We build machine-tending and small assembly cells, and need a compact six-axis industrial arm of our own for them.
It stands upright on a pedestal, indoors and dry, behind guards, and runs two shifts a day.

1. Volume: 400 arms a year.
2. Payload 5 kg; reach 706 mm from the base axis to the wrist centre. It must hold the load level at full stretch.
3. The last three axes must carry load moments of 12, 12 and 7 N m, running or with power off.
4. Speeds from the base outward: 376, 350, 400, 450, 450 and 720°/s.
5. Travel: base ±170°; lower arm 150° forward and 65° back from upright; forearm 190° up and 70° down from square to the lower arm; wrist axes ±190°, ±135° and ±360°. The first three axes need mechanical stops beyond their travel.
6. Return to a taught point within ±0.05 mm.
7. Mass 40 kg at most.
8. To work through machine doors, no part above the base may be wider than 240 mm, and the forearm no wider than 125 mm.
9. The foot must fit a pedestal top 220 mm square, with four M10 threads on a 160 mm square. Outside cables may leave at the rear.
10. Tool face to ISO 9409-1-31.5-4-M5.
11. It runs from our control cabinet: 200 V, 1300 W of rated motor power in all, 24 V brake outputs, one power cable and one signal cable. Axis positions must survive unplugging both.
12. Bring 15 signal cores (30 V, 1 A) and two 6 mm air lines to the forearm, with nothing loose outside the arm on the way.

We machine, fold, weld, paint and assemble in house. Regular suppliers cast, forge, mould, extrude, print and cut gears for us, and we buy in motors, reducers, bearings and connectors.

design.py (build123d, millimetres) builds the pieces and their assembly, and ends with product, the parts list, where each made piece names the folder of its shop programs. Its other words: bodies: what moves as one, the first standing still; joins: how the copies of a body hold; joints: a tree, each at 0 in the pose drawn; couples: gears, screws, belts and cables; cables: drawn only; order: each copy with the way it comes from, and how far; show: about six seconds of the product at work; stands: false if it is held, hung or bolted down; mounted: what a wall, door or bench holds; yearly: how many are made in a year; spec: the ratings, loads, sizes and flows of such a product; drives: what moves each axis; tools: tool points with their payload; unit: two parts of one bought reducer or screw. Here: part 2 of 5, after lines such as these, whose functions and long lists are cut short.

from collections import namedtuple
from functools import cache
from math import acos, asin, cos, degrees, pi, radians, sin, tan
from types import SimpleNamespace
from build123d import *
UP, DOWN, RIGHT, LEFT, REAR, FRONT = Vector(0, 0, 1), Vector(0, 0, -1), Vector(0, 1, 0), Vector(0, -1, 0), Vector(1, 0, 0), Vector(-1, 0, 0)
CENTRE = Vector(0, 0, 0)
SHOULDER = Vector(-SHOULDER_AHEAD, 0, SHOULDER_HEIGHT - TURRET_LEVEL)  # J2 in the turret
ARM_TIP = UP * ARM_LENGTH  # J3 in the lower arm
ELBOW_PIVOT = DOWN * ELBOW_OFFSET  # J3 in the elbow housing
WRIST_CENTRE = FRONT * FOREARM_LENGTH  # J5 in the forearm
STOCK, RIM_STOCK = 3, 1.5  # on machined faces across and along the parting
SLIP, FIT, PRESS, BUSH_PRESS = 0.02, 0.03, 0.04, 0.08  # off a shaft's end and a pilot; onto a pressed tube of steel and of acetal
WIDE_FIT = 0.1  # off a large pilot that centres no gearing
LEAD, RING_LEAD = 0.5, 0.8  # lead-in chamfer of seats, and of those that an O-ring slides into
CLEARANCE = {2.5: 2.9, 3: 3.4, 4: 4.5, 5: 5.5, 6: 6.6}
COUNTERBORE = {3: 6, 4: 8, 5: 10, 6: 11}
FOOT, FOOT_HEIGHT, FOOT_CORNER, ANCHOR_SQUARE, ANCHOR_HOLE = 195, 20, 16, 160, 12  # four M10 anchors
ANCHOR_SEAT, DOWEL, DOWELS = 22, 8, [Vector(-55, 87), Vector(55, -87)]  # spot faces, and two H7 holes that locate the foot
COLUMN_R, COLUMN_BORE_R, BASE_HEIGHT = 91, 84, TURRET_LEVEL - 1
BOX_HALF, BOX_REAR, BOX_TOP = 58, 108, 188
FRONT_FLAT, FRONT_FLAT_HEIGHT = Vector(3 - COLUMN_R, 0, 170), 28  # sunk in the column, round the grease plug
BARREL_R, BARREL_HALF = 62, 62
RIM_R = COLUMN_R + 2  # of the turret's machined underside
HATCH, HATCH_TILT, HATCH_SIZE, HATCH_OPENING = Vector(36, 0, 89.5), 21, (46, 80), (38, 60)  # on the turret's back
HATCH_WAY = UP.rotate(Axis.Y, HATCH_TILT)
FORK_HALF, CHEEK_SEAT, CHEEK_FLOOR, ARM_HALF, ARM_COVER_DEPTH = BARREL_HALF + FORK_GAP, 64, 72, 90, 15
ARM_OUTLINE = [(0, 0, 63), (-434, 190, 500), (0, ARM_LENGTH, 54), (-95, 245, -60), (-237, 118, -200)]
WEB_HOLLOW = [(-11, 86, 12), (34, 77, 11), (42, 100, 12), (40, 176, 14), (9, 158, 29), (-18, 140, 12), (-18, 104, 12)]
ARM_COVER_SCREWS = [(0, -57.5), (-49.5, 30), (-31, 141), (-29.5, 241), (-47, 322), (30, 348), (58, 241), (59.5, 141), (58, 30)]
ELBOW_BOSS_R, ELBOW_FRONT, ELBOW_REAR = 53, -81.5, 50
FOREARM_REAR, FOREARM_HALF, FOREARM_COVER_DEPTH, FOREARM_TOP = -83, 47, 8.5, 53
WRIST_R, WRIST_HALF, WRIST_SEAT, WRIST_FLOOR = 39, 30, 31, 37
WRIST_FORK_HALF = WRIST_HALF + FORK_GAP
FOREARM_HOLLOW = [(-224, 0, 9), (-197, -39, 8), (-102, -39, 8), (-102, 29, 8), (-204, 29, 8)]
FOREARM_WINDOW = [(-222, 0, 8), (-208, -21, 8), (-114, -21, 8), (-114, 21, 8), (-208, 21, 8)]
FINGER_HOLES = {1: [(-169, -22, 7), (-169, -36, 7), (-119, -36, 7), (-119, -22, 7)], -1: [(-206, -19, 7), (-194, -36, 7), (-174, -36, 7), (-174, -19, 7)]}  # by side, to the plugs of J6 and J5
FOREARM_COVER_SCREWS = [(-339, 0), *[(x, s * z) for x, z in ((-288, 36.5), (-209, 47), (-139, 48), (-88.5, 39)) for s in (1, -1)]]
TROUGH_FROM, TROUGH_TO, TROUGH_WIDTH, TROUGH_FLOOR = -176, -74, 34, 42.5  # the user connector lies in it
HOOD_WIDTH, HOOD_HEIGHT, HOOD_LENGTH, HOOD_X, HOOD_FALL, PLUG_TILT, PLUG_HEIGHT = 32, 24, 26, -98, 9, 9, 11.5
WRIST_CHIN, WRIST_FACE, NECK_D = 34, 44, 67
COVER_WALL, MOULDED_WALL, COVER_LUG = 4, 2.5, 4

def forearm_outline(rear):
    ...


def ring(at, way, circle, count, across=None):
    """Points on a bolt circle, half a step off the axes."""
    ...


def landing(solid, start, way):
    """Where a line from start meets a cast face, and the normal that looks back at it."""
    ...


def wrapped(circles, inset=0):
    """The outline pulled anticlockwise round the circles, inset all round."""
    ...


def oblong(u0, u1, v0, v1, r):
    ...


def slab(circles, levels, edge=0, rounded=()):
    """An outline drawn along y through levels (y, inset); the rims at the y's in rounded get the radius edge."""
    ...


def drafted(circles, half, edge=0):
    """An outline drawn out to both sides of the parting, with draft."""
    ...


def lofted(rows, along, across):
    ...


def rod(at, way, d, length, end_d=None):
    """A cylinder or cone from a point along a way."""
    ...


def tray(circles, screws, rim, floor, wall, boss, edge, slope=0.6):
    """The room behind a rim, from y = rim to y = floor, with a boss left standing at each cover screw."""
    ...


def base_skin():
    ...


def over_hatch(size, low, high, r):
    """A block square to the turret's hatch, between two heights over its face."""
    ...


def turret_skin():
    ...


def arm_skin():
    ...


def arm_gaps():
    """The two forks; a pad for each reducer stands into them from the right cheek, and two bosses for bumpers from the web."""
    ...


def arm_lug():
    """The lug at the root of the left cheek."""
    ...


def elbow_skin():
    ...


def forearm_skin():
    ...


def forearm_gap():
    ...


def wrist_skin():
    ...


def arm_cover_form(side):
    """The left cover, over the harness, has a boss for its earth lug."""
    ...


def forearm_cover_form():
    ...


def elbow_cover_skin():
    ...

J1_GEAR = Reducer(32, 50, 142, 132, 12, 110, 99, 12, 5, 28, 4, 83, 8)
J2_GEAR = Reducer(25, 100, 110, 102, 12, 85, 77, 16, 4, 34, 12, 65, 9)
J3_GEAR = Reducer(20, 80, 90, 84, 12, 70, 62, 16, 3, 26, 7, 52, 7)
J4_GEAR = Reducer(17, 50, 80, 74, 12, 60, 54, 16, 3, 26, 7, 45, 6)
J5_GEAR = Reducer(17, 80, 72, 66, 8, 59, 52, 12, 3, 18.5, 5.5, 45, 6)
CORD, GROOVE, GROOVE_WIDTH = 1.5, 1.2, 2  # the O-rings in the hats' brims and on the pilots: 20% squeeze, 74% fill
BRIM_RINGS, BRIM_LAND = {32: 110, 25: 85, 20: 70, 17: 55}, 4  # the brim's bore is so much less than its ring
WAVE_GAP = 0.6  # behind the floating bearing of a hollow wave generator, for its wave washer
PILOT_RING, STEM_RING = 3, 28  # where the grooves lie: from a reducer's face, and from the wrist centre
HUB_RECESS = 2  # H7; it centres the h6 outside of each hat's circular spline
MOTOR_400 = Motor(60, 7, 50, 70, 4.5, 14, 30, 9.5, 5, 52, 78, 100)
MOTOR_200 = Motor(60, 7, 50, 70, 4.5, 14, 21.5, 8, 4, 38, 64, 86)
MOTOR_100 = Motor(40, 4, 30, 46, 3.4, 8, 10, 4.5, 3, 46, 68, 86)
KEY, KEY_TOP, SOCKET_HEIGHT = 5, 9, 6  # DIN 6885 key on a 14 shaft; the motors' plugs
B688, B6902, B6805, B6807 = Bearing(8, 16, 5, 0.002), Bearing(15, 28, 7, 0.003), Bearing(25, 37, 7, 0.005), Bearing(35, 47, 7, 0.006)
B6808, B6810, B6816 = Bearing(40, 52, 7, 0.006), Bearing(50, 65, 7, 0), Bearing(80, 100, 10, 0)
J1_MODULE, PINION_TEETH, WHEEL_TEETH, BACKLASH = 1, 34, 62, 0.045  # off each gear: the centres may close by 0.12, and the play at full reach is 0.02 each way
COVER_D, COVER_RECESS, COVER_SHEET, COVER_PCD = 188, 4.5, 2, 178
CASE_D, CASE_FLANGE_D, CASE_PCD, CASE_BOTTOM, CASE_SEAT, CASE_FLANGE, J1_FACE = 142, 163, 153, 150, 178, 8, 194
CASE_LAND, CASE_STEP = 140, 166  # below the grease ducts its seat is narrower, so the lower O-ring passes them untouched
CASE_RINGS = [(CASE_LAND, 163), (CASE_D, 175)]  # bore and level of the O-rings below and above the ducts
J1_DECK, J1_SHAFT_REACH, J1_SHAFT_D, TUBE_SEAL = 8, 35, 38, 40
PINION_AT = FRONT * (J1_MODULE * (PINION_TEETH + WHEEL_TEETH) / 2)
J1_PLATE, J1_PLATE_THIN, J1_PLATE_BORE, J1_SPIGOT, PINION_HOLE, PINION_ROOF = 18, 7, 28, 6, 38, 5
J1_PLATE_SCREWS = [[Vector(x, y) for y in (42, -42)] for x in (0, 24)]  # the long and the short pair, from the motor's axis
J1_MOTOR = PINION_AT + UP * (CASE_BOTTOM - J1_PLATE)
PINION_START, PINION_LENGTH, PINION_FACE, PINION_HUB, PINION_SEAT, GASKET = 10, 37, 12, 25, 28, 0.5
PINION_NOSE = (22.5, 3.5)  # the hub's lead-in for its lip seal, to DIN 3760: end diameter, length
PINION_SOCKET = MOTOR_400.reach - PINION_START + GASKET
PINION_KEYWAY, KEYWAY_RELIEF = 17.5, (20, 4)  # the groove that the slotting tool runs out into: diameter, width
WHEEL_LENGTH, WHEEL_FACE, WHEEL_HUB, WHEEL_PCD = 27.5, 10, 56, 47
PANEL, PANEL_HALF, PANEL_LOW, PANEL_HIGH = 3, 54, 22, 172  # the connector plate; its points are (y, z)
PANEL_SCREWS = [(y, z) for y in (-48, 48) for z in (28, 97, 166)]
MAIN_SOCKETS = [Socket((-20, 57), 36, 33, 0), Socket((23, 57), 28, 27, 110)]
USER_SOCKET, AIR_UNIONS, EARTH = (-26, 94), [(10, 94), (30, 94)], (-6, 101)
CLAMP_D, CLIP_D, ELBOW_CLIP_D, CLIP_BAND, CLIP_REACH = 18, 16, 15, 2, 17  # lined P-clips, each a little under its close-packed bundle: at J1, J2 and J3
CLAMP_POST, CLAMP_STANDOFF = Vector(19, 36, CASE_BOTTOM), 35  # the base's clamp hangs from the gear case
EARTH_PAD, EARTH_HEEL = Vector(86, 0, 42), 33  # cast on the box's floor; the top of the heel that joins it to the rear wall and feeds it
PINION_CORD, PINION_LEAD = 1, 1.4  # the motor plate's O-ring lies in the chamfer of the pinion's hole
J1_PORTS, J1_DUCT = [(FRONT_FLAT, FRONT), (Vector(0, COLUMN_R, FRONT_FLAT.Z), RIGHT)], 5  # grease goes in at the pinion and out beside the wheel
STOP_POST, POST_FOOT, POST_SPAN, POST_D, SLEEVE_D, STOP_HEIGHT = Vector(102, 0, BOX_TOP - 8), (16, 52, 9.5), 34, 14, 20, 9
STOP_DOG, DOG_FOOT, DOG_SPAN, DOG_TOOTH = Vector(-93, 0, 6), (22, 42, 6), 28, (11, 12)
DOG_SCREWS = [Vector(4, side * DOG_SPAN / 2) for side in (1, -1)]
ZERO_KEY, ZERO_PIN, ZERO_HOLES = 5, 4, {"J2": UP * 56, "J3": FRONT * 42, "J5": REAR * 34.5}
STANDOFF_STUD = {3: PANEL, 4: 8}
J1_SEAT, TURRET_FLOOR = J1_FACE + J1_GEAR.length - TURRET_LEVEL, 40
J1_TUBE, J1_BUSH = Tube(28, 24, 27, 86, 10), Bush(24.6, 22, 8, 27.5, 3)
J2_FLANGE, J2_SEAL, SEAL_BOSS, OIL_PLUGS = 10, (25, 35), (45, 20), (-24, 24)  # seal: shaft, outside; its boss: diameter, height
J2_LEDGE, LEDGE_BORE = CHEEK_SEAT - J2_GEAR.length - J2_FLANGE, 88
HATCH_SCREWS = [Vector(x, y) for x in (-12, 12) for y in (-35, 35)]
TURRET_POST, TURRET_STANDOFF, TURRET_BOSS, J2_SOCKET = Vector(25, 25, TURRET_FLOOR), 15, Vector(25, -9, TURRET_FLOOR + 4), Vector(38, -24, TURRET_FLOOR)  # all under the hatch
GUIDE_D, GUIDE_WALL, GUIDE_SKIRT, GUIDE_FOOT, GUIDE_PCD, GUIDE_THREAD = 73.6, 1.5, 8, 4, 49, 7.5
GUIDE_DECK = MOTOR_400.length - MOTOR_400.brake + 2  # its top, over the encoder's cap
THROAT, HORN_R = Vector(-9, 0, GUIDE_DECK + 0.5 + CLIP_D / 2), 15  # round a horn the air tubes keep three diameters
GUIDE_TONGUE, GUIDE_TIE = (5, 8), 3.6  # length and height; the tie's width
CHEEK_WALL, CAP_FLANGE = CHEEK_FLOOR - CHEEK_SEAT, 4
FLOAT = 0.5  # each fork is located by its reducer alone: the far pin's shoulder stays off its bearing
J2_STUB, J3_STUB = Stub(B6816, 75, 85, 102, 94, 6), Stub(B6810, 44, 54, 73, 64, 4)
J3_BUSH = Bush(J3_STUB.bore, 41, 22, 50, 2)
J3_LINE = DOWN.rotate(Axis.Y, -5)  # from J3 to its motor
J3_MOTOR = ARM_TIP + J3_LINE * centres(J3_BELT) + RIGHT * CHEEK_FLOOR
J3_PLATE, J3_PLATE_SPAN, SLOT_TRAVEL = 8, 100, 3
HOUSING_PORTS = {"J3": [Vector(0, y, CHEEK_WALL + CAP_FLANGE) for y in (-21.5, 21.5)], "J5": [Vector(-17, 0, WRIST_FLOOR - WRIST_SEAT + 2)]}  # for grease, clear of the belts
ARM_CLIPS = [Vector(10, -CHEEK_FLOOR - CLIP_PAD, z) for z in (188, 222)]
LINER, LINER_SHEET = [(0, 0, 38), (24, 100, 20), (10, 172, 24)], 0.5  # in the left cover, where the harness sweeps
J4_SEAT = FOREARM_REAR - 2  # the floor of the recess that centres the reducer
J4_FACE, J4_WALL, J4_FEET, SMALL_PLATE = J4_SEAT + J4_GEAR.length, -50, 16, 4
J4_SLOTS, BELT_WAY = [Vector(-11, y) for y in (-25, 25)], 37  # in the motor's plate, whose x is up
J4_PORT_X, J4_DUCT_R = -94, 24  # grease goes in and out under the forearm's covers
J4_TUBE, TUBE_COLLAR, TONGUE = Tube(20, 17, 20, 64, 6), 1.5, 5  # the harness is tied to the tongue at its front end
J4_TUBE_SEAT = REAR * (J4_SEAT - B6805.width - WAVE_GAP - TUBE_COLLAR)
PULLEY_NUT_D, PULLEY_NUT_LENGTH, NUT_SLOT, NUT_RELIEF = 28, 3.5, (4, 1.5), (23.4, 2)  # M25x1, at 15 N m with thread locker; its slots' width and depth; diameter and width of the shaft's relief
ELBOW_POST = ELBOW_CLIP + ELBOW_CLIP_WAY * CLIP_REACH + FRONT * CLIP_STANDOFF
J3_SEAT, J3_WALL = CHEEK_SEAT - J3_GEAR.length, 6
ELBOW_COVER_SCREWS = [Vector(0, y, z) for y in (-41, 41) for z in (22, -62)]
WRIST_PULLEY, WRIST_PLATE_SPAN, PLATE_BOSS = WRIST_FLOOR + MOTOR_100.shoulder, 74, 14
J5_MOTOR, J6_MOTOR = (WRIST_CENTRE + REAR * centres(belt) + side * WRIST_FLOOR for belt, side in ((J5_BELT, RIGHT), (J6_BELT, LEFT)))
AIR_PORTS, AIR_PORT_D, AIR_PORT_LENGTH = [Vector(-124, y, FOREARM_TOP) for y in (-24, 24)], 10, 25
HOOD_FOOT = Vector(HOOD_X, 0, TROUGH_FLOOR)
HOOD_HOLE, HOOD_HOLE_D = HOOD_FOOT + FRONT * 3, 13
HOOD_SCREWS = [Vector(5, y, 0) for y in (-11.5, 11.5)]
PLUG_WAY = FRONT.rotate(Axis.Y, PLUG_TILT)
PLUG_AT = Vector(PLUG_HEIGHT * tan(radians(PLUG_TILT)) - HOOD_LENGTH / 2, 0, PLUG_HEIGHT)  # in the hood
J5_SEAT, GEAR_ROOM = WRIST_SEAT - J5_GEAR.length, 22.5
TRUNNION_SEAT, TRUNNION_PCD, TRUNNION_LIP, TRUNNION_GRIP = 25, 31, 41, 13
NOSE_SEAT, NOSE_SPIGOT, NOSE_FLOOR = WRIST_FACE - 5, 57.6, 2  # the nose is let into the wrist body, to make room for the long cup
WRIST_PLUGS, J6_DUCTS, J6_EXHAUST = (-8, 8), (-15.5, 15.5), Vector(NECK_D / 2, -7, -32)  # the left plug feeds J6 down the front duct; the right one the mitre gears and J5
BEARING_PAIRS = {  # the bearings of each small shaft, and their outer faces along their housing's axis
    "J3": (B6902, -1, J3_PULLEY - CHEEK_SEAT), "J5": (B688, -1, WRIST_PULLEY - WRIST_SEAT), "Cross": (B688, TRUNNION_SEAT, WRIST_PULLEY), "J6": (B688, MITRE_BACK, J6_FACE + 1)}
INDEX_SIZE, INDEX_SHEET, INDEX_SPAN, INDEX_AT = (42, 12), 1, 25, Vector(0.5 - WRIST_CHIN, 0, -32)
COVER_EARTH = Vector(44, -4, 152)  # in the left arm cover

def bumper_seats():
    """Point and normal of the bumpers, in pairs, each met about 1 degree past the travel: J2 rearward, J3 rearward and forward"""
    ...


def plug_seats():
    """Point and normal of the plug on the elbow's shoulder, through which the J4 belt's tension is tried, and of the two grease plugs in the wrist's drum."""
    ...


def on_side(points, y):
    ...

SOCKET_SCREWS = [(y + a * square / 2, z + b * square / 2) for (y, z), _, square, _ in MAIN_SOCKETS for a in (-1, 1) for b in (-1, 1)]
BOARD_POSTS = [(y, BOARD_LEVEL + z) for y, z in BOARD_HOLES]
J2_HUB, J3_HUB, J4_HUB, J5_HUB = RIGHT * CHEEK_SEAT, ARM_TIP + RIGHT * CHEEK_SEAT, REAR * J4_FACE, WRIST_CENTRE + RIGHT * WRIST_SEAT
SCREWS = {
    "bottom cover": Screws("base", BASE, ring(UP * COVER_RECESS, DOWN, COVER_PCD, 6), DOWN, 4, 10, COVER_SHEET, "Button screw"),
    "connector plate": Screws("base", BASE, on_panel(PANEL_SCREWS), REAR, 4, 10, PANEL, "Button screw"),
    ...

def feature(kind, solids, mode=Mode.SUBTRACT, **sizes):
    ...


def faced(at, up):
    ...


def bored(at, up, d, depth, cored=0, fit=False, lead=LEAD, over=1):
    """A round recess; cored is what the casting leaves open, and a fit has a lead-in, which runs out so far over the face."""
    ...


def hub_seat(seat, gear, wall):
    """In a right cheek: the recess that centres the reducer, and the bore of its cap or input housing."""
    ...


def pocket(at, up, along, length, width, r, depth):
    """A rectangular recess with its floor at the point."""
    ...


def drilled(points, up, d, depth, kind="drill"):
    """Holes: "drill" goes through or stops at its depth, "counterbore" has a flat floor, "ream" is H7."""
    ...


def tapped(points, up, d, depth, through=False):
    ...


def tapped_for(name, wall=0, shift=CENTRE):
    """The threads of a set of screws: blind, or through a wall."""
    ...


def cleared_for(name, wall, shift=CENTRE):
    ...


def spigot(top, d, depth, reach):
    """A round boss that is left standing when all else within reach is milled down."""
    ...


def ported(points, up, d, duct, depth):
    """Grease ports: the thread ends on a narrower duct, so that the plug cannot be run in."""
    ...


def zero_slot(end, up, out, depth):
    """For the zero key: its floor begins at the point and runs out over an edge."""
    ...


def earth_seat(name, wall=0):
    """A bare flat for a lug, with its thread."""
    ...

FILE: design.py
def steps_to_points(start, steps, inner, chamfer):
    """(radius, z) along steps (diameter, to z[, diameter there]), with each outside corner chamfered."""
    points, sign = [], -1 if inner else 1
    for k, (d, end, *taper) in enumerate(steps):
        for r, z, way, other in ((d / 2, start, 1, k - 1), ((taper or [d])[0] / 2, end, -1, k + 1)):
            drop = sign * (r - steps[other][2 if other < k and len(steps[other]) > 2 else 0] / 2) if 0 <= other < len(steps) else r
            edge = min(chamfer, drop / 2)
            points += [(r - sign * edge, z), (r, z + way * edge)][::way] if r > 4 * inner and edge > 0.1 else [(r, z)]
        start = end
    return points


def turned(start, outside, bore=(), chamfer=LEAD - 0.1):
    """A round piece along z, from its steps outside and inside."""
    outer, inner = steps_to_points(start, outside, False, chamfer), steps_to_points(start, bore or [(0, outside[-1][1])], True, chamfer)
    half = Face(Wire.make_polygon([(r, 0, z) for r, z in outer + inner[::-1]]))
    feature("turn", Solid.revolve(half, 360, Axis.Z), Mode.ADD, outer=outer, inner=inner if bore else [])


def grooved(d, middle):
    """For an O-ring, round a pilot that goes into a bore of d."""
    root, start = d - 2 * GROOVE, UP * (middle - GROOVE_WIDTH / 2)
    feature("groove", rod(start, UP, d + 2, GROOVE_WIDTH) - rod(start, UP, root, GROOVE_WIDTH), d=d, root=root, middle=middle, width=GROOVE_WIDTH)


def undercut(bore, d, width, end):
    """A groove at the floor of a bore that opens toward -z."""
    feature("undercut", rod(UP * end, DOWN, d, width), bore=bore, d=d, width=width, end=end)


def blank(sketch, thickness):
    """A flat piece, from its sketch."""
    feature("blank", Solid.extrude(sketch.face(), UP * thickness), Mode.ADD, face=sketch.face(), thickness=thickness)


# ---------------------------------------------------------------- cored rooms of the castings
@cache
def base_room():
    with BuildPart() as room:
        with BuildSketch(Plane.XZ):
            ledge, top = CASE_D / 2 - STOCK, BASE_HEIGHT + STOCK
            Polygon((0, -STOCK), (COLUMN_BORE_R, -STOCK), (COLUMN_BORE_R, CASE_BOTTOM + 2), (ledge, CASE_STEP - 6), (ledge, CASE_SEAT + 2),
                    (CASE_FLANGE_D / 2 - 2, CASE_SEAT + 2), (CASE_FLANGE_D / 2 - 2, top), (0, top), align=None)
            fillet(vertices().filter_by(lambda v: v.X > ledge and 0 < v.Y < top), 3)
        revolve(axis=Axis.Z)
        add(drafted(oblong(30, BOX_REAR - 12, FOOT_HEIGHT + 4, CASE_BOTTOM - 2, 6), BOX_HALF - 8, 4))
        add(drafted(oblong(84, BOX_REAR - 8, CASE_BOTTOM - 12, BOX_TOP - 28, 6), PANEL_HALF - 19, 4))  # lightens the box's roof
        add(drafted(oblong(60, BOX_REAR + 12, PANEL_LOW + 13, PANEL_HIGH - 15, 6), PANEL_HALF - 12, 5))  # behind the connector plate
        add(drafted(oblong(EARTH_PAD.X - 11, EARTH_PAD.X + RIM_STOCK, FOOT_HEIGHT, EARTH_PAD.Z + 6, 2), 12), mode=Mode.SUBTRACT)
        add(drafted(oblong(EARTH_PAD.X - 4, BOX_REAR - 8, FOOT_HEIGHT + 1, EARTH_HEEL, 2), 11), mode=Mode.SUBTRACT)
    return room.part


def turret_hatch():
    return over_hatch(HATCH_OPENING, -24, 22, 6)


@cache
def turret_room():
    rows = [(TURRET_FLOOR, -74, 72, 72, 2.05), (54, -77, 69, 68, 2.2), (66, -88, 60, 58, 2.5), (76, -102, 46, 51, 2.9), (86, -108, 20, 47, 3), (95, -108, -12, 43, 3), (102, -104, -42, 40, 3)]
    left, right, reach = -44, J2_LEDGE - 16, BARREL_HALF + RIM_STOCK
    with BuildPart() as room:
        add(lofted(rows, UP, REAR))
        add([rod(SHOULDER + RIGHT * y, way, 2 * BARREL_R, 60) for y, way in ((left + 1, LEFT), (right - 1, RIGHT))], mode=Mode.SUBTRACT)
        for d, start, end in ((B6816.od - 8, -reach, left), (2 * BARREL_R - 15, left, right), (LEDGE_BORE, right, J2_LEDGE + 2), (J2_GEAR.od - 5, J2_LEDGE + 2, reach)):
            add(rod(SHOULDER + RIGHT * start, RIGHT, d, end - start))
        add([rod(DOWN * STOCK, UP, J1_GEAR.od - 5, J1_SEAT + 1), rod(CENTRE, UP, 22, TURRET_FLOOR + 5), turret_hatch()])
        add(rod(TURRET_BOSS + HATCH_WAY * RIM_STOCK, -HATCH_WAY, 10, 9, 12), mode=Mode.SUBTRACT)
    return room.part


@cache
def arm_trays():
    right, left = (tray(ARM_OUTLINE, ARM_COVER_SCREWS, side * (ARM_HALF + RIM_STOCK), side * (CHEEK_FLOOR + RIM_STOCK), 5.5, 10, 3) for side in (1, -1))
    pads = [slab(oblong(at.X - 6, at.X + CLIP_REACH + 7, at.Z - 7, at.Z + 7, 4), [(at.Y - RIM_STOCK, 0), (-CHEEK_FLOOR, -1)]) for at in ARM_CLIPS]
    return [right, left.cut(*pads)]


def arm_window():
    """In each cheek, for the J3 motor and its plugs."""
    return [(J3_MOTOR.X + x, J3_MOTOR.Z + z, r) for x, z, r in oblong(-35, 35, -40, 34, 7)]


@cache
def arm_room():
    return drafted(WEB_HOLLOW, FORK_HALF - 4, 5).fuse(slab(arm_window(), [(-CHEEK_FLOOR - 3, 0), (CHEEK_FLOOR + 3, 0)]))


def elbow_hatch():
    return drafted(oblong(20, ELBOW_REAR + 22, -60, 30, 6), J3_SEAT - J3_WALL, 5)


@cache
def elbow_room():
    rows = [(J4_WALL + RIM_STOCK, -63, 46.5, 50, 5), (-36, -71, 46.5, 51.5, 5), (-20, -75, 46.5, 52, 5), (0, -76, 46.5, 52, 5), (20, -76, 46.5, 52, 5), (ELBOW_REAR - 9, -73, 42, 50, 5)]
    with BuildPart() as room:
        add(lofted(rows, REAR, UP))
        with Locations(ELBOW_PIVOT + DOWN * 7):  # the barrel's belly
            Cylinder(ELBOW_BOSS_R - 13, 88, rotation=(90, 0, 0))
        add(rod(ELBOW_PIVOT + RIGHT * (J3_SEAT - J3_WALL), RIGHT, J3_GEAR.od + 12, 40), mode=Mode.SUBTRACT)
        add(elbow_hatch())
        add(rod(ELBOW_PIVOT, LEFT, B6810.od - 9, BARREL_HALF + RIM_STOCK))
        add([rod(REAR * (J4_FACE - 4), FRONT, J4_GEAR.od - 3, 25), rod(REAR * (J4_WALL + 5), FRONT, 26, 20)])
    return room.part


@cache
def elbow_cup():
    """The J3 reducer's recess as cast."""
    return rod(ELBOW_PIVOT + RIGHT * (J3_SEAT + 2), RIGHT, J3_GEAR.od - 6, 30, J3_GEAR.od - 4)


@cache
def forearm_trays():
    return [tray(forearm_outline(FOREARM_REAR), FOREARM_COVER_SCREWS, side * (FOREARM_HALF + RIM_STOCK), side * (WRIST_FLOOR + RIM_STOCK), 4.5, 8, 2, 0.4) for side in (1, -1)]


@cache
def forearm_boss():
    """Round the trunnion's bearing in the left cheek."""
    return rod(WRIST_CENTRE + LEFT * (WRIST_FORK_HALF + 1), LEFT, B6808.od + 12, TRUNNION_LIP - WRIST_FORK_HALF - 1, B6808.od + 11)


def forearm_window(side, start, end, taper=0):
    levels = [(side * start, 0), (side * end, taper)]
    return slab(FOREARM_WINDOW, levels) + slab(FINGER_HOLES[side], levels)


@cache
def forearm_room():
    with BuildPart() as room:
        add(drafted(FOREARM_HOLLOW, WRIST_FLOOR - 8, 3))
        add([forearm_window(side, WRIST_FLOOR - 13, WRIST_FLOOR + 3) for side in FINGER_HOLES])
        add(rod(J4_TUBE_SEAT + FRONT * J4_TUBE.pressed, REAR, 36, 10, 52), mode=Mode.SUBTRACT)  # boss of the cable tube
        add(rod(Vector(J4_PORT_X, -WRIST_FLOOR), RIGHT, 10, 2 * WRIST_FLOOR), mode=Mode.SUBTRACT)  # rib of the grease ducts
        for screws in (SCREWS["J5 plate"], SCREWS["J6 plate"]):  # bosses for the motor plates' screws
            add([rod(at, -screws.up, 10, PLATE_BOSS, 9) for at in screws.points], mode=Mode.SUBTRACT)
    return room.part


@cache
def wrist_cup():
    """The J5 reducer's recess as cast."""
    return rod(RIGHT * (J5_SEAT + 2), RIGHT, J5_GEAR.od - 6, 20, J5_GEAR.od - 4)


@cache
def elbow_cover_room():
    rows = [(-RIM_STOCK - 1, -72, 38, 50, 5), (9, -70, 29, 49, 5), (18, -67, 19, 47, 5), (26, -63, 7, 44, 4.5), (32, -55, -8, 37, 4)]
    return lofted(rows, REAR, UP).cut(*[rod(at + FRONT * 4 + Vector(0, at.Y / 20, 0), REAR, 17, 40, 20) for at in ELBOW_COVER_SCREWS])


# ---------------------------------------------------------------- links
def make_base():
    with BuildPart() as base:
        add(base_skin())
        add(base_room(), mode=Mode.SUBTRACT)
        faced(CENTRE, DOWN)
        bored(CENTRE, DOWN, COVER_D + 1, COVER_RECESS, 2 * COLUMN_BORE_R)
        tapped_for("bottom cover")
        anchors = ring(CENTRE, DOWN, ANCHOR_SQUARE * 2**0.5, 4)
        drilled(anchors, DOWN, ANCHOR_HOLE, FOOT_HEIGHT + 2)
        drilled([at + UP * (FOOT_HEIGHT + 1) for at in anchors], UP, ANCHOR_SEAT, 2, "counterbore")
        drilled(DOWELS, DOWN, DOWEL, FOOT_HEIGHT + 1, "ream")
        faced(UP * BASE_HEIGHT, UP)
        bored(UP * BASE_HEIGHT, UP, CASE_FLANGE_D + 1, BASE_HEIGHT - CASE_SEAT, CASE_D - 2 * STOCK)
        bored(UP * CASE_SEAT, UP, CASE_D, CASE_SEAT - CASE_STEP, CASE_D - 2 * STOCK, fit=True, lead=RING_LEAD)
        bored(UP * CASE_STEP, UP, CASE_LAND, 9, CASE_D - 2 * STOCK, fit=True, lead=RING_LEAD, over=0.1)
        tapped_for("gear case")
        faced(REAR * BOX_REAR, REAR)
        tapped_for("connector plate")
        earth_seat("supply")
        earth_seat("base")
        pocket(STOP_POST + REAR * 4, UP, RIGHT, POST_FOOT[1] + FIT, POST_FOOT[0] + 8.5, 5.5, POST_FOOT[2] + 1)
        tapped_for("stop post")
        pocket(FRONT_FLAT, FRONT, RIGHT, 64, FRONT_FLAT_HEIGHT, 7.5, COLUMN_R + FRONT_FLAT.X + 1)
        for at, way in J1_PORTS:
            ported([at], way, 10, J1_DUCT, at.dot(way) - CASE_D / 2 + 1)
        zero_slot(Vector(0, CASE_FLANGE_D / 2 - 3, BASE_HEIGHT - ZERO_KEY), UP, RIGHT, ZERO_KEY)
    return base.part


def make_turret():
    with BuildPart() as turret:
        add(turret_skin())
        add(turret_room(), mode=Mode.SUBTRACT)
        bored(DOWN * STOCK, DOWN, 2 * RIM_R, STOCK, J1_GEAR.od - 5)
        bored(CENTRE, DOWN, J1_GEAR.od, J1_SEAT, 22, fit=True)
        bored(UP * J1_SEAT, DOWN, B6807.seat, B6807.width + WAVE_GAP, 22, fit=True)
        bored(UP * (J1_SEAT + B6807.width + WAVE_GAP), DOWN, B6807.od - 4, 1 - WAVE_GAP, 22)
        bored(UP * (J1_SEAT + B6807.width + 1), DOWN, J1_TUBE.end, J1_TUBE.pressed + 1, 22, fit=True)
        tapped_for("J1 ring")
        for side in (RIGHT, LEFT):
            bored(SHOULDER + side * (BARREL_HALF + RIM_STOCK), side, 2 * BARREL_R + 2, RIM_STOCK, LEDGE_BORE)
        bored(SHOULDER + RIGHT * BARREL_HALF, RIGHT, J2_GEAR.od, BARREL_HALF - J2_LEDGE, LEDGE_BORE, fit=True)
        tapped_for("J2 ring")
        bored(SHOULDER + LEFT * BARREL_HALF, LEFT, B6816.seat, B6816.width, LEDGE_BORE, fit=True)
        pocket(STOP_DOG, DOWN, RIGHT, DOG_FOOT[1] + FIT, DOG_FOOT[0] + 0.2, 7.5, STOP_DOG.Z + 1)
        tapped_for("stop dog", 13)
        zero_slot(Vector(0, J1_GEAR.od / 2 + 5, 8), RIGHT, DOWN, 9)
        drilled([SHOULDER + ZERO_HOLES["J2"] + LEFT * BARREL_HALF], LEFT, ZERO_PIN, 20, "ream")
        drilled([SHOULDER + Vector(0, 26, BARREL_R)], UP, 6, 1)  # match mark
        pocket(HATCH, HATCH_WAY, RIGHT, HATCH_SIZE[1] + 12, HATCH_SIZE[0] + 10, 10.5, STOCK + 1)
        tapped_for("turret cover")
        drilled([TURRET_BOSS + HATCH_WAY * RIM_STOCK], HATCH_WAY, 14, RIM_STOCK, "counterbore")
        tapped_for("turret earth")
        tapped([TURRET_POST, J2_SOCKET], UP, 4, STANDOFF_STUD[4] + 1.2)
    return turret.part


def make_lower_arm():
    with BuildPart() as arm:
        add(arm_skin())
        add(arm_gaps(), mode=Mode.SUBTRACT)
        add(arm_lug())
        add(arm_trays(), mode=Mode.SUBTRACT)
        add(arm_room(), mode=Mode.SUBTRACT)
        for side, name in ((RIGHT, "right"), (LEFT, "left")):
            faced(side * ARM_HALF, side)
            tapped_for(f"{name} arm cover")
        for at, gear, stub, joint in ((CENTRE, J2_GEAR, J2_STUB, "J2"), (ARM_TIP, J3_GEAR, J3_STUB, "J3")):
            bored(at + RIGHT * (CHEEK_FLOOR + RIM_STOCK), RIGHT, gear.hub + 2, RIM_STOCK)
            hub_seat(at + RIGHT * CHEEK_SEAT, gear, CHEEK_WALL)
            cleared_for(f"{joint} hub", CHEEK_WALL)
            bored(at + LEFT * (CHEEK_FLOOR + RIM_STOCK), LEFT, stub.flange + 1, RIM_STOCK)
            bored(at + LEFT * CHEEK_FLOOR, LEFT, stub.pilot, CHEEK_WALL, fit=True)
            tapped_for(f"{joint} stub", CHEEK_FLOOR - FORK_HALF)
            drilled([at + ZERO_HOLES[joint] + LEFT * (CHEEK_FLOOR + RIM_STOCK)], LEFT, ZERO_PIN, CHEEK_WALL + 1, "ream")
        for way in (J3_LINE, -J3_LINE):
            pocket(J3_MOTOR + way * (J3_PLATE_SPAN / 2 - 5), RIGHT, way.cross(RIGHT), 66, 36, 11, RIM_STOCK + 1)
        tapped(SCREWS["J3 plate"].points, RIGHT, 4, 14.5)
        for at in ARM_CLIPS:
            pocket(at + REAR * 9, LEFT, REAR, 36, 20, 5.5, RIM_STOCK + 1)
        tapped_for("clips")
        earth_seat("arm", CHEEK_FLOOR - FORK_HALF)
        at, up = landing(arm_skin(), Vector(-80, FORK_HALF + 4, 25), REAR)
        drilled([at], up, 4, 1.5)  # match mark
        for at, up in bumper_seats():
            tapped([at], up, 4, 7.2)
        for z in (56, 67):  # for the shipping bracket
            at, up = landing(arm_lug(), Vector(-80, -75, z), REAR)
            tapped([at], up, 4, 6)
    return arm.part


def make_elbow_housing():
    with BuildPart() as elbow:
        add(elbow_skin())
        add([elbow_room(), elbow_cup()], mode=Mode.SUBTRACT)
        for side in (RIGHT, LEFT):
            faced(side * BARREL_HALF, side)
        bored(ELBOW_PIVOT + RIGHT * BARREL_HALF, RIGHT, J3_GEAR.od, BARREL_HALF - J3_SEAT, fit=True)
        tapped_for("J3 ring", J3_WALL + 1)
        bored(ELBOW_PIVOT + LEFT * BARREL_HALF, LEFT, B6810.seat, B6810.width, 54, fit=True)
        bored(ELBOW_PIVOT + LEFT * (BARREL_HALF - B6810.width), LEFT, B6810.od - 5, 1, 54)
        faced(REAR * ELBOW_FRONT, FRONT)
        bored(REAR * ELBOW_FRONT, FRONT, J4_GEAR.od + 2, J4_FACE - HUB_RECESS - ELBOW_FRONT, 26)
        bored(REAR * (J4_FACE - HUB_RECESS), FRONT, J4_GEAR.hub, HUB_RECESS, 26, fit=True)
        bored(J4_HUB, FRONT, B6805.seat, B6805.width, 26, fit=True)
        bored(REAR * (J4_FACE + B6805.width), FRONT, B6805.od - 4, 5, 26)
        tapped([ELBOW_POST + FRONT * (J4_WALL - J4_FACE + 2)], FRONT, 4, J4_WALL - J4_FACE + 2 + RIM_STOCK, True)
        drilled(SCREWS["J4 hub"].points, FRONT, CLEARANCE[3], J4_WALL - J4_FACE + 2)
        faced(REAR * ELBOW_REAR, REAR)
        pocket(Vector(J4_WALL, 0, -14), REAR, UP, 87, 62, 10.5, RIM_STOCK + 1)
        tapped_for("J4 plate")
        tapped_for("elbow earth", 9)
        drilled([ELBOW_PIVOT + ZERO_HOLES["J3"] + LEFT * BARREL_HALF], LEFT, ZERO_PIN, 14, "ream")
        zero_slot(Vector(ELBOW_FRONT + 6, 0, 5 - FOREARM_TOP), FRONT, DOWN, 6)
        tapped_for("elbow cover")
        at, up = plug_seats()[0]
        tapped([at], up, 14, 10, True)
    return elbow.part

def make_forearm():
    with BuildPart() as forearm:
        add(forearm_skin())
        add([forearm_gap(), *forearm_trays()], mode=Mode.SUBTRACT)
        add(forearm_boss())
        add(forearm_room(), mode=Mode.SUBTRACT)
        for side, name, motor, joint in ((RIGHT, "right", J5_MOTOR, "J5"), (LEFT, "left", J6_MOTOR, "J6")):
            faced(side * FOREARM_HALF, side)
            tapped_for(f"{name} forearm cover")
            pocket(motor, side, UP, WRIST_PLATE_SPAN + 12, 46, 15, RIM_STOCK + 1)
            tapped_for(f"{joint} plate")
            ported([REAR * J4_PORT_X + side * (WRIST_FLOOR + RIM_STOCK)], side, 4, 3, WRIST_FLOOR + RIM_STOCK - J4_DUCT_R)
            drilled([REAR * J4_SEAT + side * J4_DUCT_R], REAR, 3, J4_SEAT - J4_PORT_X)
        bored(WRIST_CENTRE + RIGHT * FOREARM_HALF, RIGHT, J5_GEAR.hub + 1, FOREARM_HALF - WRIST_FLOOR)
        hub_seat(J5_HUB, J5_GEAR, WRIST_FLOOR - WRIST_SEAT)
        cleared_for("J5 hub", WRIST_FLOOR - WRIST_SEAT)
        bored(WRIST_CENTRE + LEFT * TRUNNION_LIP, LEFT, B6808.seat, TRUNNION_LIP - WRIST_FORK_HALF + 1, fit=True)
        drilled([WRIST_CENTRE + ZERO_HOLES["J5"] + LEFT * (WRIST_FLOOR + RIM_STOCK)], LEFT, ZERO_PIN, 7, "ream")
        earth_seat("forearm", 11)
        faced(REAR * FOREARM_REAR, REAR)
        zero_slot(Vector(FOREARM_REAR - 6, 0, 5 - FOREARM_TOP), REAR, DOWN, 6)
        bored(REAR * FOREARM_REAR, REAR, J4_GEAR.od, FOREARM_REAR - J4_SEAT, fit=True)
        bored(REAR * J4_SEAT, REAR, B6805.seat, J4_SEAT - J4_TUBE_SEAT.X, fit=True)
        bored(J4_TUBE_SEAT, REAR, J4_TUBE.end, J4_TUBE.pressed + 1, fit=True)
        tapped_for("J4 ring")
        pocket(Vector((TROUGH_FROM + TROUGH_TO) / 2, 0, TROUGH_FLOOR), UP, REAR, TROUGH_TO - TROUGH_FROM, TROUGH_WIDTH, 8, FOREARM_TOP + 2 - TROUGH_FLOOR)
        drilled([HOOD_HOLE], UP, HOOD_HOLE_D, 11)
        tapped_for("hood", 7)
        for at in AIR_PORTS:
            bored(at, UP, AIR_PORT_D - 0.08, AIR_PORT_LENGTH, fit=True)
        drilled([WRIST_CENTRE + Vector(-WRIST_R, -WRIST_FLOOR)], FRONT, 3, 1)  # match mark
    return forearm.part


def make_wrist_body():
    with BuildPart() as wrist:
        add(wrist_skin())
        add(wrist_cup(), mode=Mode.SUBTRACT)
        for side in (RIGHT, LEFT):
            faced(side * WRIST_HALF, side)
        bored(RIGHT * WRIST_HALF, RIGHT, J5_GEAR.od, WRIST_HALF - J5_SEAT, fit=True)
        tapped_for("J5 ring")
        bored(LEFT * WRIST_HALF, LEFT, B6808.bore, WRIST_HALF - TRUNNION_SEAT, fit=True)
        bored(LEFT * TRUNNION_SEAT, LEFT, GEAR_ROOM + 1, TRUNNION_SEAT + J5_SEAT + 1)
        tapped_for("trunnion")
        faced(DOWN * WRIST_FACE, DOWN)
        bored(DOWN * WRIST_FACE, DOWN, NOSE_SPIGOT + 0.3, WRIST_FACE - NOSE_SEAT)
        bored(DOWN * NOSE_SEAT, DOWN, GEAR_ROOM, NOSE_SEAT - 2, fit=True)
        tapped_for("J6 ring")
        pocket(INDEX_AT, FRONT, RIGHT, INDEX_SIZE[0] + 3, INDEX_SIZE[1] + 3, 3.5, 2)
        tapped_for("index plate")
        drilled([INDEX_AT + Vector(-1, 15, 10.5)], FRONT, 3, 1)  # match mark
        ported([at for at, _ in plug_seats()[1:]], FRONT, 6, 4, WRIST_R + J6_DUCTS[0])
        drilled([plug_seats()[2][0]], FRONT, 4, WRIST_R - 9)
        ported([J6_EXHAUST], REAR, 6, 4, J6_EXHAUST.X - J6_DUCTS[1])
        for x, top in zip(J6_DUCTS, (0, J6_EXHAUST.Z)):
            drilled([Vector(x, J6_EXHAUST.Y, -NOSE_SEAT)], DOWN, 5, NOSE_SEAT + top + 4)
        drilled([ZERO_HOLES["J5"].rotate(Axis.Y, -90) + LEFT * WRIST_HALF], LEFT, ZERO_PIN, 8, "ream")
    return wrist.part


# ---------------------------------------------------------------- covers
def notched(outline, screws, up, lug, depth, d):
    """Screw holes in a cover, each at the floor of a notch that opens to the edge."""
    rim, width = Plane.XZ * wrapped(outline), COUNTERBORE[d] + 1
    for at in on_side(screws, 0):
        out = (rim.closest_points(at)[0] - at).normalized()
        pocket(at + up * lug + out * 4, up, out, width + 8, width, width / 2 - 0.2, depth)
    drilled(on_side(screws, 0), -up, CLEARANCE[d], lug + 0.5)


def arm_cover(side):
    with BuildPart() as cover:
        outside, hollow = arm_cover_form(side.Y)
        add(outside)
        add(hollow, mode=Mode.SUBTRACT)
        faced(CENTRE, -side)
        for at in (ARM_TIP, J3_MOTOR) if side == RIGHT else ():  # room over the pulleys' screws
            bored(Vector(at.X, 0, at.Z), LEFT, 16, ARM_COVER_DEPTH - 3)
        if side == LEFT:
            bored(COVER_EARTH + RIGHT * RIM_STOCK, RIGHT, 14, RIM_STOCK)
            tapped_for("arm cover earth", shift=RIGHT * ARM_HALF)
        notched(ARM_OUTLINE, ARM_COVER_SCREWS, side, COVER_LUG, ARM_COVER_DEPTH - COVER_LUG + 1, 4)
    return cover.part


def make_left_arm_cover():
    return arm_cover(LEFT)


def make_right_arm_cover():
    return arm_cover(RIGHT)


def make_forearm_cover():
    """Moulded, to keep the weight at the arm's end down."""
    lug, rim, r = SCREWS["right forearm cover"].grip, Plane.XZ * wrapped(forearm_outline(FOREARM_REAR)), COUNTERBORE[3] / 2 + 0.4
    with BuildPart() as cover:
        outside, hollow = forearm_cover_form()
        add(outside)
        add(hollow, mode=Mode.SUBTRACT)
        for at in on_side(FOREARM_COVER_SCREWS, 0):  # each screw lies in a notch that opens to the edge
            out = at + (rim.closest_points(at)[0] - at).normalized() * 8
            add([slab([(at.X, at.Z, r), (out.X, out.Z, r)], [(lug, 0), (FOREARM_COVER_DEPTH + 1, -0.2)]), rod(at, RIGHT, CLEARANCE[3], lug, CLEARANCE[3] + 0.1)], mode=Mode.SUBTRACT)
    return cover.part


def make_elbow_cover():
    lug = SCREWS["elbow cover"].grip
    with BuildPart() as cover:
        add(elbow_cover_skin())
        add(elbow_cover_room(), mode=Mode.SUBTRACT)
        faced(CENTRE, FRONT)
        for at in ELBOW_COVER_SCREWS:
            out = RIGHT if at.Y > 0 else LEFT
            pocket(at + REAR * lug + out * 7, REAR, out, 22, 8, 3.8, 30)
        drilled(ELBOW_COVER_SCREWS, FRONT, CLEARANCE[3], lug + 1)
    return cover.part


def make_connector_hood():
    """Its side view lies in the sketch: x along the forearm, y up, z to the left."""
    def lying(p):
        return Vector(p.X, p.Z, HOOD_WIDTH / 2 - p.Y)

    half, grip = HOOD_LENGTH / 2, SCREWS["hood"].grip
    with BuildPart() as hood:
        with BuildSketch(mode=Mode.PRIVATE) as side:
            Polygon((-half, 0), (half, 0), (half, HOOD_HEIGHT - HOOD_FALL), (0, HOOD_HEIGHT - 1), (HOOD_HEIGHT * tan(radians(PLUG_TILT)) - half, HOOD_HEIGHT), align=None)
            fillet(vertices().sort_by(Axis.Y)[-3:], 3)
        blank(side.sketch, HOOD_WIDTH)
        drilled([lying(HOOD_HOLE - HOOD_FOOT)], LEFT, HOOD_HOLE_D, PLUG_HEIGHT, "counterbore")
        tapped([lying(PLUG_AT)], Vector(PLUG_WAY.X, PLUG_WAY.Z, 0), 16, 8)
        drilled([lying(at + UP * HOOD_HEIGHT) for at in HOOD_SCREWS], RIGHT, COUNTERBORE[3], HOOD_HEIGHT - grip, "counterbore")
        drilled([lying(at) for at in HOOD_SCREWS], LEFT, CLEARANCE[3], grip + 1)
    return hood.part


def make_j2_guide():
    """Its foot lies on the brake at z = 0, and its throat looks along x."""
    r, brake, encoder = GUIDE_D / 2, MOTOR_400.square - 4, 0.7 * MOTOR_400.square
    with BuildPart() as guide:
        with BuildSketch(Plane.XY.offset(-GUIDE_SKIRT)):  # saddle
            Circle(r)
            Circle(encoder / 2 + 0.5, mode=Mode.SUBTRACT)
        extrude(amount=GUIDE_SKIRT + GUIDE_FOOT)
        add(rod(CENTRE, DOWN, brake + 0.4, GUIDE_SKIRT), mode=Mode.SUBTRACT)
        with BuildSketch(Plane.XY.offset(GUIDE_DECK)):  # deck
            Circle(r)
        extrude(amount=-GUIDE_WALL)
        with BuildSketch(Plane.XY.offset(GUIDE_DECK)):  # horns
            with Locations([(THROAT.X, side * (CLIP_D / 2 + HORN_R)) for side in (1, -1)]):
                Circle(HORN_R)
            Circle(r, mode=Mode.INTERSECT)
        extrude(amount=CLIP_D + 1)
        split(bisect_by=Plane.YZ.offset(THROAT.X))
        fillet(guide.edges().filter_by(Axis.Z).sort_by_distance(THROAT + LEFT * (CLIP_D / 2))[0], 2)
        with Locations(THROAT + RIGHT * (CLIP_D / 2)):  # tongue
            Box(GUIDE_TONGUE[0], GUIDE_WALL, GUIDE_TONGUE[1], align=(Align.MAX, Align.MIN, Align.CENTER))
        with BuildSketch(Plane.XY.offset(-GUIDE_SKIRT)):  # shroud, inside the turning stub
            Circle(r)
            Circle(r - GUIDE_WALL, mode=Mode.SUBTRACT)
        extrude(amount=GUIDE_SKIRT + GUIDE_DECK)
        for at in ring(CENTRE, UP, GUIDE_PCD, 2):
            add([rod(at, UP, CLEARANCE[3], GUIDE_FOOT), rod(at + UP * GUIDE_FOOT, UP, COUNTERBORE[3] + 0.5, GUIDE_DECK + CLIP_D)], mode=Mode.SUBTRACT)
    return guide.part


# ---------------------------------------------------------------- plates
def make_bottom_cover():
    with BuildPart() as cover:
        with BuildSketch(mode=Mode.PRIVATE) as flat:
            Circle(COVER_D / 2)
            with Locations(ring(CENTRE, UP, COVER_PCD, 6)):
                Circle(CLEARANCE[4] / 2, mode=Mode.SUBTRACT)
        blank(flat.sketch, COVER_SHEET)
    return cover.part


def make_turret_cover():
    with BuildPart() as cover:
        with BuildSketch(mode=Mode.PRIVATE) as flat:
            RectangleRounded(*HATCH_SIZE, 4)
            with Locations(HATCH_SCREWS):
                Circle(CLEARANCE[4] / 2, mode=Mode.SUBTRACT)
        blank(flat.sketch, COVER_SHEET)
    return cover.part


def make_cover_liner():
    """Self-adhesive polyester film."""
    with BuildPart() as liner:
        blank(Face(wrapped(LINER)), LINER_SHEET)
    return liner.part


def make_connector_plate():
    with BuildPart() as plate:
        with BuildSketch(mode=Mode.PRIVATE) as flat:
            with Locations((0, (PANEL_LOW + PANEL_HIGH) / 2)):
                RectangleRounded(2 * PANEL_HALF, PANEL_HIGH - PANEL_LOW, 5)
            for points, d in ((PANEL_SCREWS, CLEARANCE[4]), *[([socket.at], socket.shell + 0.5) for socket in MAIN_SOCKETS], (AIR_UNIONS, 12.4), ([USER_SOCKET], 16.4)):
                with Locations(points):
                    Circle(d / 2, mode=Mode.SUBTRACT)
        blank(flat.sketch, PANEL)
        for points, d in ((SOCKET_SCREWS + BOARD_POSTS, 3), ([EARTH], 4)):
            tapped([Vector(*p, PANEL) for p in points], UP, d, PANEL, True)
    return plate.part


def motor_plate(motor, thickness, outline, slots):
    """It slides along x on its slots to tighten the belt."""
    with BuildPart() as plate:
        with BuildSketch(mode=Mode.PRIVATE) as flat:
            add(Face(wrapped(outline)))
            Circle(motor.pilot / 2 + 0.15, mode=Mode.SUBTRACT)
            with Locations(slots):
                SlotCenterToCenter(SLOT_TRAVEL, max(CLEARANCE[4], 0.75 * thickness), mode=Mode.SUBTRACT)
        blank(flat.sketch, thickness)
        tapped(ring(UP * thickness, UP, motor.pcd, 4), UP, int(motor.hole), thickness, True)
    return plate.part


def make_j3_motor_plate():
    end = J3_PLATE_SPAN / 2
    return motor_plate(MOTOR_200, J3_PLATE, [(-end, 0, 10.5), (-25, -25, 7), (25, -25, 7), (end, 0, 10.5), (25, 25, 7), (-25, 25, 7)], [(-end, 0), (end, 0)])


def make_j4_motor_plate():
    """A bridge over the belt, whose two broad feet lead the motor's heat into the elbow's wall."""
    height, side = SMALL_PLATE + J4_FEET, [(-16, -15, 5), (-11.5, -25, 5), (4, -24, 6), (16, -15, 5)]
    with BuildPart() as plate:
        blank(Face(wrapped(side + [(x, -y, r) for x, y, r in side[::-1]])), height)
        pocket(UP * SMALL_PLATE, UP, REAR, 60, BELT_WAY, 7.5, J4_FEET)
        pocket(Vector(20, 0, height - 5), UP, RIGHT, 76, 22, 7.5, 5)  # over the reducer's screws
        bored(CENTRE, DOWN, MOTOR_100.pilot, SMALL_PLATE + 0.5, fit=True)
        tapped(ring(CENTRE, DOWN, MOTOR_100.pcd, 4), DOWN, 3, SMALL_PLATE, True)
        for at in J4_SLOTS:
            for up in (UP, DOWN):
                pocket(at + UP * height / 2 - up * 0.5, up, REAR, CLEARANCE[4] + SLOT_TRAVEL, CLEARANCE[4], 2.2, height / 2 + 0.5)
    return plate.part


def make_wrist_motor_plate():
    end = WRIST_PLATE_SPAN / 2
    side = [(3, -end, 5.5), (16, -17, 5), (16, 17, 5), (3, end, 5.5)]
    return motor_plate(MOTOR_100, SMALL_PLATE, side + [(-x, -y, r) for x, y, r in side], [(0, -end), (0, end)])


def make_index_plate():
    """The wrist's match mark is in the casting, just above it."""
    with BuildPart() as plate:
        with BuildSketch(mode=Mode.PRIVATE) as flat:
            RectangleRounded(*INDEX_SIZE, 2)
            with GridLocations(INDEX_SPAN, 0, 2, 1):
                Circle(CLEARANCE[2.5] / 2, mode=Mode.SUBTRACT)
        blank(flat.sketch, INDEX_SHEET)
    return plate.part


def make_j1_motor_plate():
    corner = ring(CENTRE, UP, MOTOR_400.pcd, 4)[0].X
    (long, _), (short, _) = J1_PLATE_SCREWS
    with BuildPart() as plate:
        blank(Face(wrapped([(-corner, -corner, 5), (long.X, -long.Y, 7), (short.X, -short.Y, 7), (short.X, short.Y, 7), (long.X, long.Y, 7), (-corner, corner, 5)])), J1_PLATE + J1_SPIGOT)
        top = UP * (J1_PLATE + J1_SPIGOT)
        spigot(top, PINION_HOLE - SLIP, J1_SPIGOT, 120)
        bored(top, UP, 35, J1_SPIGOT + 7, fit=True)  # lip seal
        bored(UP * (J1_PLATE - 7), UP, J1_PLATE_BORE, J1_PLATE - 6, fit=True)  # true to the spigot: the motor's seat is bored from it
        bored(CENTRE, DOWN, MOTOR_400.pilot, 3.5, fit=True)
        tapped_for("J1 motor", shift=-J1_MOTOR)
        drilled(J1_PLATE_SCREWS[1], DOWN, 9, J1_PLATE - J1_PLATE_THIN, "counterbore")
        drilled(J1_PLATE_SCREWS[0] + J1_PLATE_SCREWS[1], DOWN, CLEARANCE[4], J1_PLATE)
    return plate.part


def stop_foot(size, corner, screws, grip):
    """The block of a J1 stop, with its two sunk screws."""
    length, width, thickness = size
    blank(Face(wrapped(oblong(-length / 2, length / 2, -width / 2, width / 2, corner))), thickness + STOP_HEIGHT)
    drilled([at + UP * thickness for at in screws], UP, COUNTERBORE[6], thickness - grip, "counterbore")
    drilled([at + UP * thickness for at in screws], UP, CLEARANCE[6], thickness)


def make_stop_post():
    with BuildPart() as post:
        stop_foot(POST_FOOT, 6, ring(CENTRE, UP, POST_SPAN, 2), SCREWS["stop post"].grip)
        spigot(UP * (POST_FOOT[2] + STOP_HEIGHT), POST_D, STOP_HEIGHT, POST_FOOT[1] + 4)
    return post.part


def make_stop_dog():
    """Its tooth stands at its -x edge."""
    (length, width, thickness), (deep, wide) = DOG_FOOT, DOG_TOOTH
    with BuildPart() as dog:
        stop_foot(DOG_FOOT, 8, DOG_SCREWS, SCREWS["stop dog"].grip)
        pocket(Vector(deep - length / 2 + 8, 0, thickness), UP, RIGHT, width, 16, 5.5, STOP_HEIGHT)
        for side in (RIGHT, LEFT):
            pocket(side * (wide / 2 + 9) + Vector(-4, 0, thickness), UP, REAR, length + 6, 18, 5.5, STOP_HEIGHT)
    return dog.part


# ---------------------------------------------------------------- turned pieces
def make_j1_gear_case():
    """Its underside is z = 0."""
    seat, face, bearing, shift = CASE_SEAT - CASE_BOTTOM, J1_FACE - CASE_BOTTOM, J1_FACE - J1_SHAFT_REACH - CASE_BOTTOM, DOWN * CASE_BOTTOM
    with BuildPart() as case:
        turned(0, [(CASE_LAND - WIDE_FIT, CASE_STEP + 0.5 - CASE_BOTTOM), (CASE_D - WIDE_FIT, seat), (CASE_FLANGE_D, seat + CASE_FLANGE), (J1_GEAR.hub + 10, face + HUB_RECESS)],
               [(TUBE_SEAL, bearing), (B6807.seat, bearing + B6807.width), (WHEEL_TEETH * J1_MODULE + 5, face), (J1_GEAR.hub, face + HUB_RECESS)])
        for d, level in CASE_RINGS:
            grooved(d, level - CASE_BOTTOM)
        bored(PINION_AT, DOWN, PINION_HOLE, seat + CASE_FLANGE - PINION_ROOF, fit=True, lead=PINION_LEAD)
        tapped([CLAMP_POST + shift], DOWN, 4, STANDOFF_STUD[4] + 1.2)
        for at, way in J1_PORTS:
            drilled([UP * at.Z + shift + way * CASE_D / 2], way, J1_DUCT, 6 if way == FRONT else 39)
        holes = ring(CENTRE, UP, J1_GEAR.hub_pcd, J1_GEAR.hub_count)
        drilled(holes, DOWN, COUNTERBORE[5], face - J1_DECK, "counterbore")
        drilled([at + UP * face for at in holes], UP, CLEARANCE[5], J1_DECK)
        cleared_for("gear case", CASE_FLANGE, shift)
        for name in ("J1 plate long", "J1 plate short"):
            tapped_for(name, shift=shift)
    return case.part


def tooth_gaps(teeth, start, width):
    """What the hob takes out of a spur gear; a tooth looks along x."""
    pitch, angle = J1_MODULE * teeth / 2, radians(20)
    base, root, tip = pitch * cos(angle), pitch - 1.25 * J1_MODULE, pitch + 1.2 * J1_MODULE

    def flank(r, side):
        lean = acos(min(base / r, 1))
        turn = pi / teeth - (pi * J1_MODULE / 2 - BACKLASH) / (2 * pitch) - tan(angle) + angle + tan(lean) - lean
        return Vector(r * cos(turn), side * r * sin(turn), start)

    one, other = ([flank(r, side) for r in (root + (tip - root) * k / 7 for k in range(8))] for side in (1, -1))
    gap = Face(Wire([Edge.make_spline(one), Edge.make_line(one[-1], other[-1]), Edge.make_spline(other), Edge.make_line(other[0], one[0])]))
    return [Solid.extrude(gap.rotate(Axis.Z, (k + 0.5) * 360 / teeth), UP * width) for k in range(teeth)]


def make_j1_input_gear():
    with BuildPart() as gear:
        turned(0, [(*PINION_NOSE, PINION_HUB), (PINION_HUB, PINION_LENGTH - PINION_FACE), (J1_MODULE * (PINION_TEETH + 2), PINION_LENGTH)],
               [(MOTOR_400.shaft, PINION_SOCKET), (CLEARANCE[5], PINION_SEAT), (11, PINION_LENGTH)])
        undercut(MOTOR_400.shaft, *KEYWAY_RELIEF, PINION_SOCKET)
        Box(KEY_TOP + 0.3, KEY, PINION_KEYWAY, align=(Align.MIN, Align.CENTER, Align.MIN), mode=Mode.SUBTRACT)
        add(tooth_gaps(PINION_TEETH, PINION_LENGTH - PINION_FACE, PINION_FACE), mode=Mode.SUBTRACT)
    return gear.part


def make_j1_driven_gear():
    with BuildPart() as gear:
        turned(0, [(J1_MODULE * (WHEEL_TEETH + 2), WHEEL_FACE), (WHEEL_HUB, WHEEL_LENGTH)], [(J1_SHAFT_D, WHEEL_LENGTH)])
        tapped(ring(UP * WHEEL_LENGTH, UP, WHEEL_PCD, 4), UP, 4, 9.5)
        add(tooth_gaps(WHEEL_TEETH, 0, WHEEL_FACE), mode=Mode.SUBTRACT)
    return gear.part


def make_j1_cable_tube():
    """It keeps the harness off the spinning wave generator; its shoulder is z = 0, and its lower end is tapered for the seal."""
    (outside, bore, end, free, pressed), seat = J1_TUBE, J1_BUSH.length + 0.5
    with BuildPart() as tube:
        turned(-free, [(outside - 1.5, 3 - free, outside), (outside, 0), (end + PRESS, pressed - 1), (end + PRESS, pressed, end - 0.5)],
               [(J1_BUSH.seat, seat - free), (bore, pressed - seat), (J1_BUSH.seat, pressed)], chamfer=0)
    return tube.part


def make_j4_cable_tube():
    """Its collar lies on z = 0, held down by the wave washer; its rear mouth is belled."""
    outside, bore, end, free, pressed = J4_TUBE
    with BuildPart() as tube:
        turned(-free, [(outside, -TUBE_COLLAR), (B6805.od - 0.5, 0), (end + BUSH_PRESS, pressed), (end + BUSH_PRESS, pressed + TONGUE, end - 0.2)],
               [(bore + 2, 4 - free, bore), (bore, pressed + TONGUE)], chamfer=0)
        pocket(UP * (pressed + 5.5), REAR, RIGHT, 30, 10, 3.2, outside / 2 + 0.5)
    return tube.part


def make_j4_pulley_nut():
    """It clamps the pulley and the rear bearing's inner ring against the wave generator's shoulder. It bears on z = 0, and its slots take a peg spanner."""
    width, depth = NUT_SLOT
    with BuildPart() as nut:
        turned(0, [(PULLEY_NUT_D, PULLEY_NUT_LENGTH)], [(B6805.bore, PULLEY_NUT_LENGTH)], chamfer=0.2)
        pocket(UP * (PULLEY_NUT_LENGTH - depth), UP, REAR, PULLEY_NUT_D + 2 * width, width, 1.8, depth)
    return nut.part


def harness_bush(bush):
    """Its flange bears on z = 0, and its mouth is belled."""
    with BuildPart() as liner:
        turned(-bush.length, [(bush.seat - 0.4, 1 - bush.length, bush.seat + BUSH_PRESS), (bush.seat + BUSH_PRESS, 0), (bush.flange, bush.lip)],
               [(bush.bore, bush.lip - 3), (bush.bore, bush.lip - 1, bush.bore + 1.2), (bush.bore + 1.2, bush.lip, bush.bore + 3.6)], chamfer=0)
    return liner.part


def make_j1_bush():
    return harness_bush(J1_BUSH)


def make_j3_bush():
    return harness_bush(J3_BUSH)


def make_j2_motor_flange():
    """It is piloted in the reducer's brim. Its boss holds the oil seal on the wave generator's hub, so the motor's key never meets the lip; +y is down."""
    (boss, top), (_, seal) = SEAL_BOSS, J2_SEAL
    with BuildPart() as flange:
        turned(0, [(J2_GEAR.od - 0.4, J2_FLANGE), (BRIM_RINGS[J2_GEAR.size] - BRIM_LAND - FIT, J2_FLANGE + 1.5), (boss, top)], [(MOTOR_400.pilot, 4), (seal - 4, top - 7), (seal, top)])
        pocket(Vector(0, MOTOR_400.square / 2, 4), DOWN, RIGHT, 20, 7, 3.2, 4)  # what passes the seal weeps out here, clear of the motor
        drilled(ring(CENTRE, DOWN, J2_GEAR.ring_pcd, J2_GEAR.count), DOWN, CLEARANCE[4], J2_FLANGE)
        tapped(ring(CENTRE, DOWN, MOTOR_400.pcd, 4), DOWN, 4, 6.2)  # blind, for they lie inside the O-ring
    return flange.part


def make_j2_cap():
    """It shuts the oil in; z = 0 is the reducer's face."""
    top = CHEEK_WALL + CAP_FLANGE
    with BuildPart() as cap:
        turned(0, [(J2_GEAR.mouth - FIT, CHEEK_WALL), (J2_GEAR.hub, top)])
        grooved(J2_GEAR.mouth, PILOT_RING)
        drilled(ring(UP * top, UP, J2_GEAR.hub_pcd, J2_GEAR.hub_count), UP, CLEARANCE[4], CAP_FLANGE)
        tapped([Vector(x, 0, top) for x in OIL_PLUGS], UP, 8, top, True)  # to fill and to drain, with the arm level
        tapped([UP * top], UP, 12, top, True)  # for the breather, always above the oil; the wave generator's screw goes in through it
    return cap.part


def stub_shaft(stub):
    """The hollow pin of a fork's left cheek; its flange bears on z = 0."""
    shoulder = BARREL_HALF - CHEEK_FLOOR
    with BuildPart() as shaft:
        turned(shoulder - stub.bearing.width, [(stub.bearing.journal, shoulder + FLOAT), (stub.pilot - FIT, 0), (stub.flange, CAP_FLANGE)], [(stub.bore, CAP_FLANGE)])
        drilled(ring(UP * CAP_FLANGE, UP, stub.pcd, stub.count), UP, CLEARANCE[4], CAP_FLANGE)
        tapped(ring(UP * CAP_FLANGE, UP, stub.pcd, 2, RIGHT), UP, 4, CAP_FLANGE, True)  # to jack it out
    return shaft.part


def make_j2_stub():
    return stub_shaft(J2_STUB)


def make_j3_stub():
    return stub_shaft(J3_STUB)


def paired_seats(bearing, start, end):
    """A bore with a bearing seat at each end and a rib between."""
    return [(bearing.seat, start + bearing.width), (bearing.od - 2.5, end - bearing.width), (bearing.seat, end)]


def spacer(bearing, start, end):
    """As long as the housing's rib, so that the end screw clamps the inner rings and not the balls."""
    length = end - start - 2 * bearing.width
    with BuildPart() as sleeve:
        turned(0, [({8: 10.5, 15: 19}[bearing.bore], length)], [(bearing.bore + 0.25, length)], chamfer=0)
    return sleeve.part


def make_j3_spacer():
    return spacer(*BEARING_PAIRS["J3"])


def make_j5_spacer():
    return spacer(*BEARING_PAIRS["J5"])


def make_cross_spacer():
    return spacer(*BEARING_PAIRS["Cross"])


def make_j6_spacer():
    return spacer(*BEARING_PAIRS["J6"])


def input_housing(gear, wall, flange, ports, bearing, start, end):
    """It carries the input shaft, in a bore of the cheek that is true to the reducer's recess; z = 0 is the reducer's face."""
    with BuildPart() as housing:
        turned(start, [(bearing.od + 6, 0), (gear.mouth - SLIP, wall), (gear.hub, wall + flange), (bearing.od + 6, end)], paired_seats(bearing, start, end))
        grooved(gear.mouth, PILOT_RING)
        drilled(ring(UP * (wall + flange), UP, gear.hub_pcd, gear.hub_count), UP, CLEARANCE[3], flange)
        ported(ports, UP, 4, 2.5, wall + flange - start)
    return housing.part


def make_j3_input_housing():
    return input_housing(J3_GEAR, CHEEK_WALL, CAP_FLANGE, HOUSING_PORTS["J3"], *BEARING_PAIRS["J3"])


def make_j5_input_housing():
    return input_housing(J5_GEAR, WRIST_FLOOR - WRIST_SEAT, 2, HOUSING_PORTS["J5"], *BEARING_PAIRS["J5"])
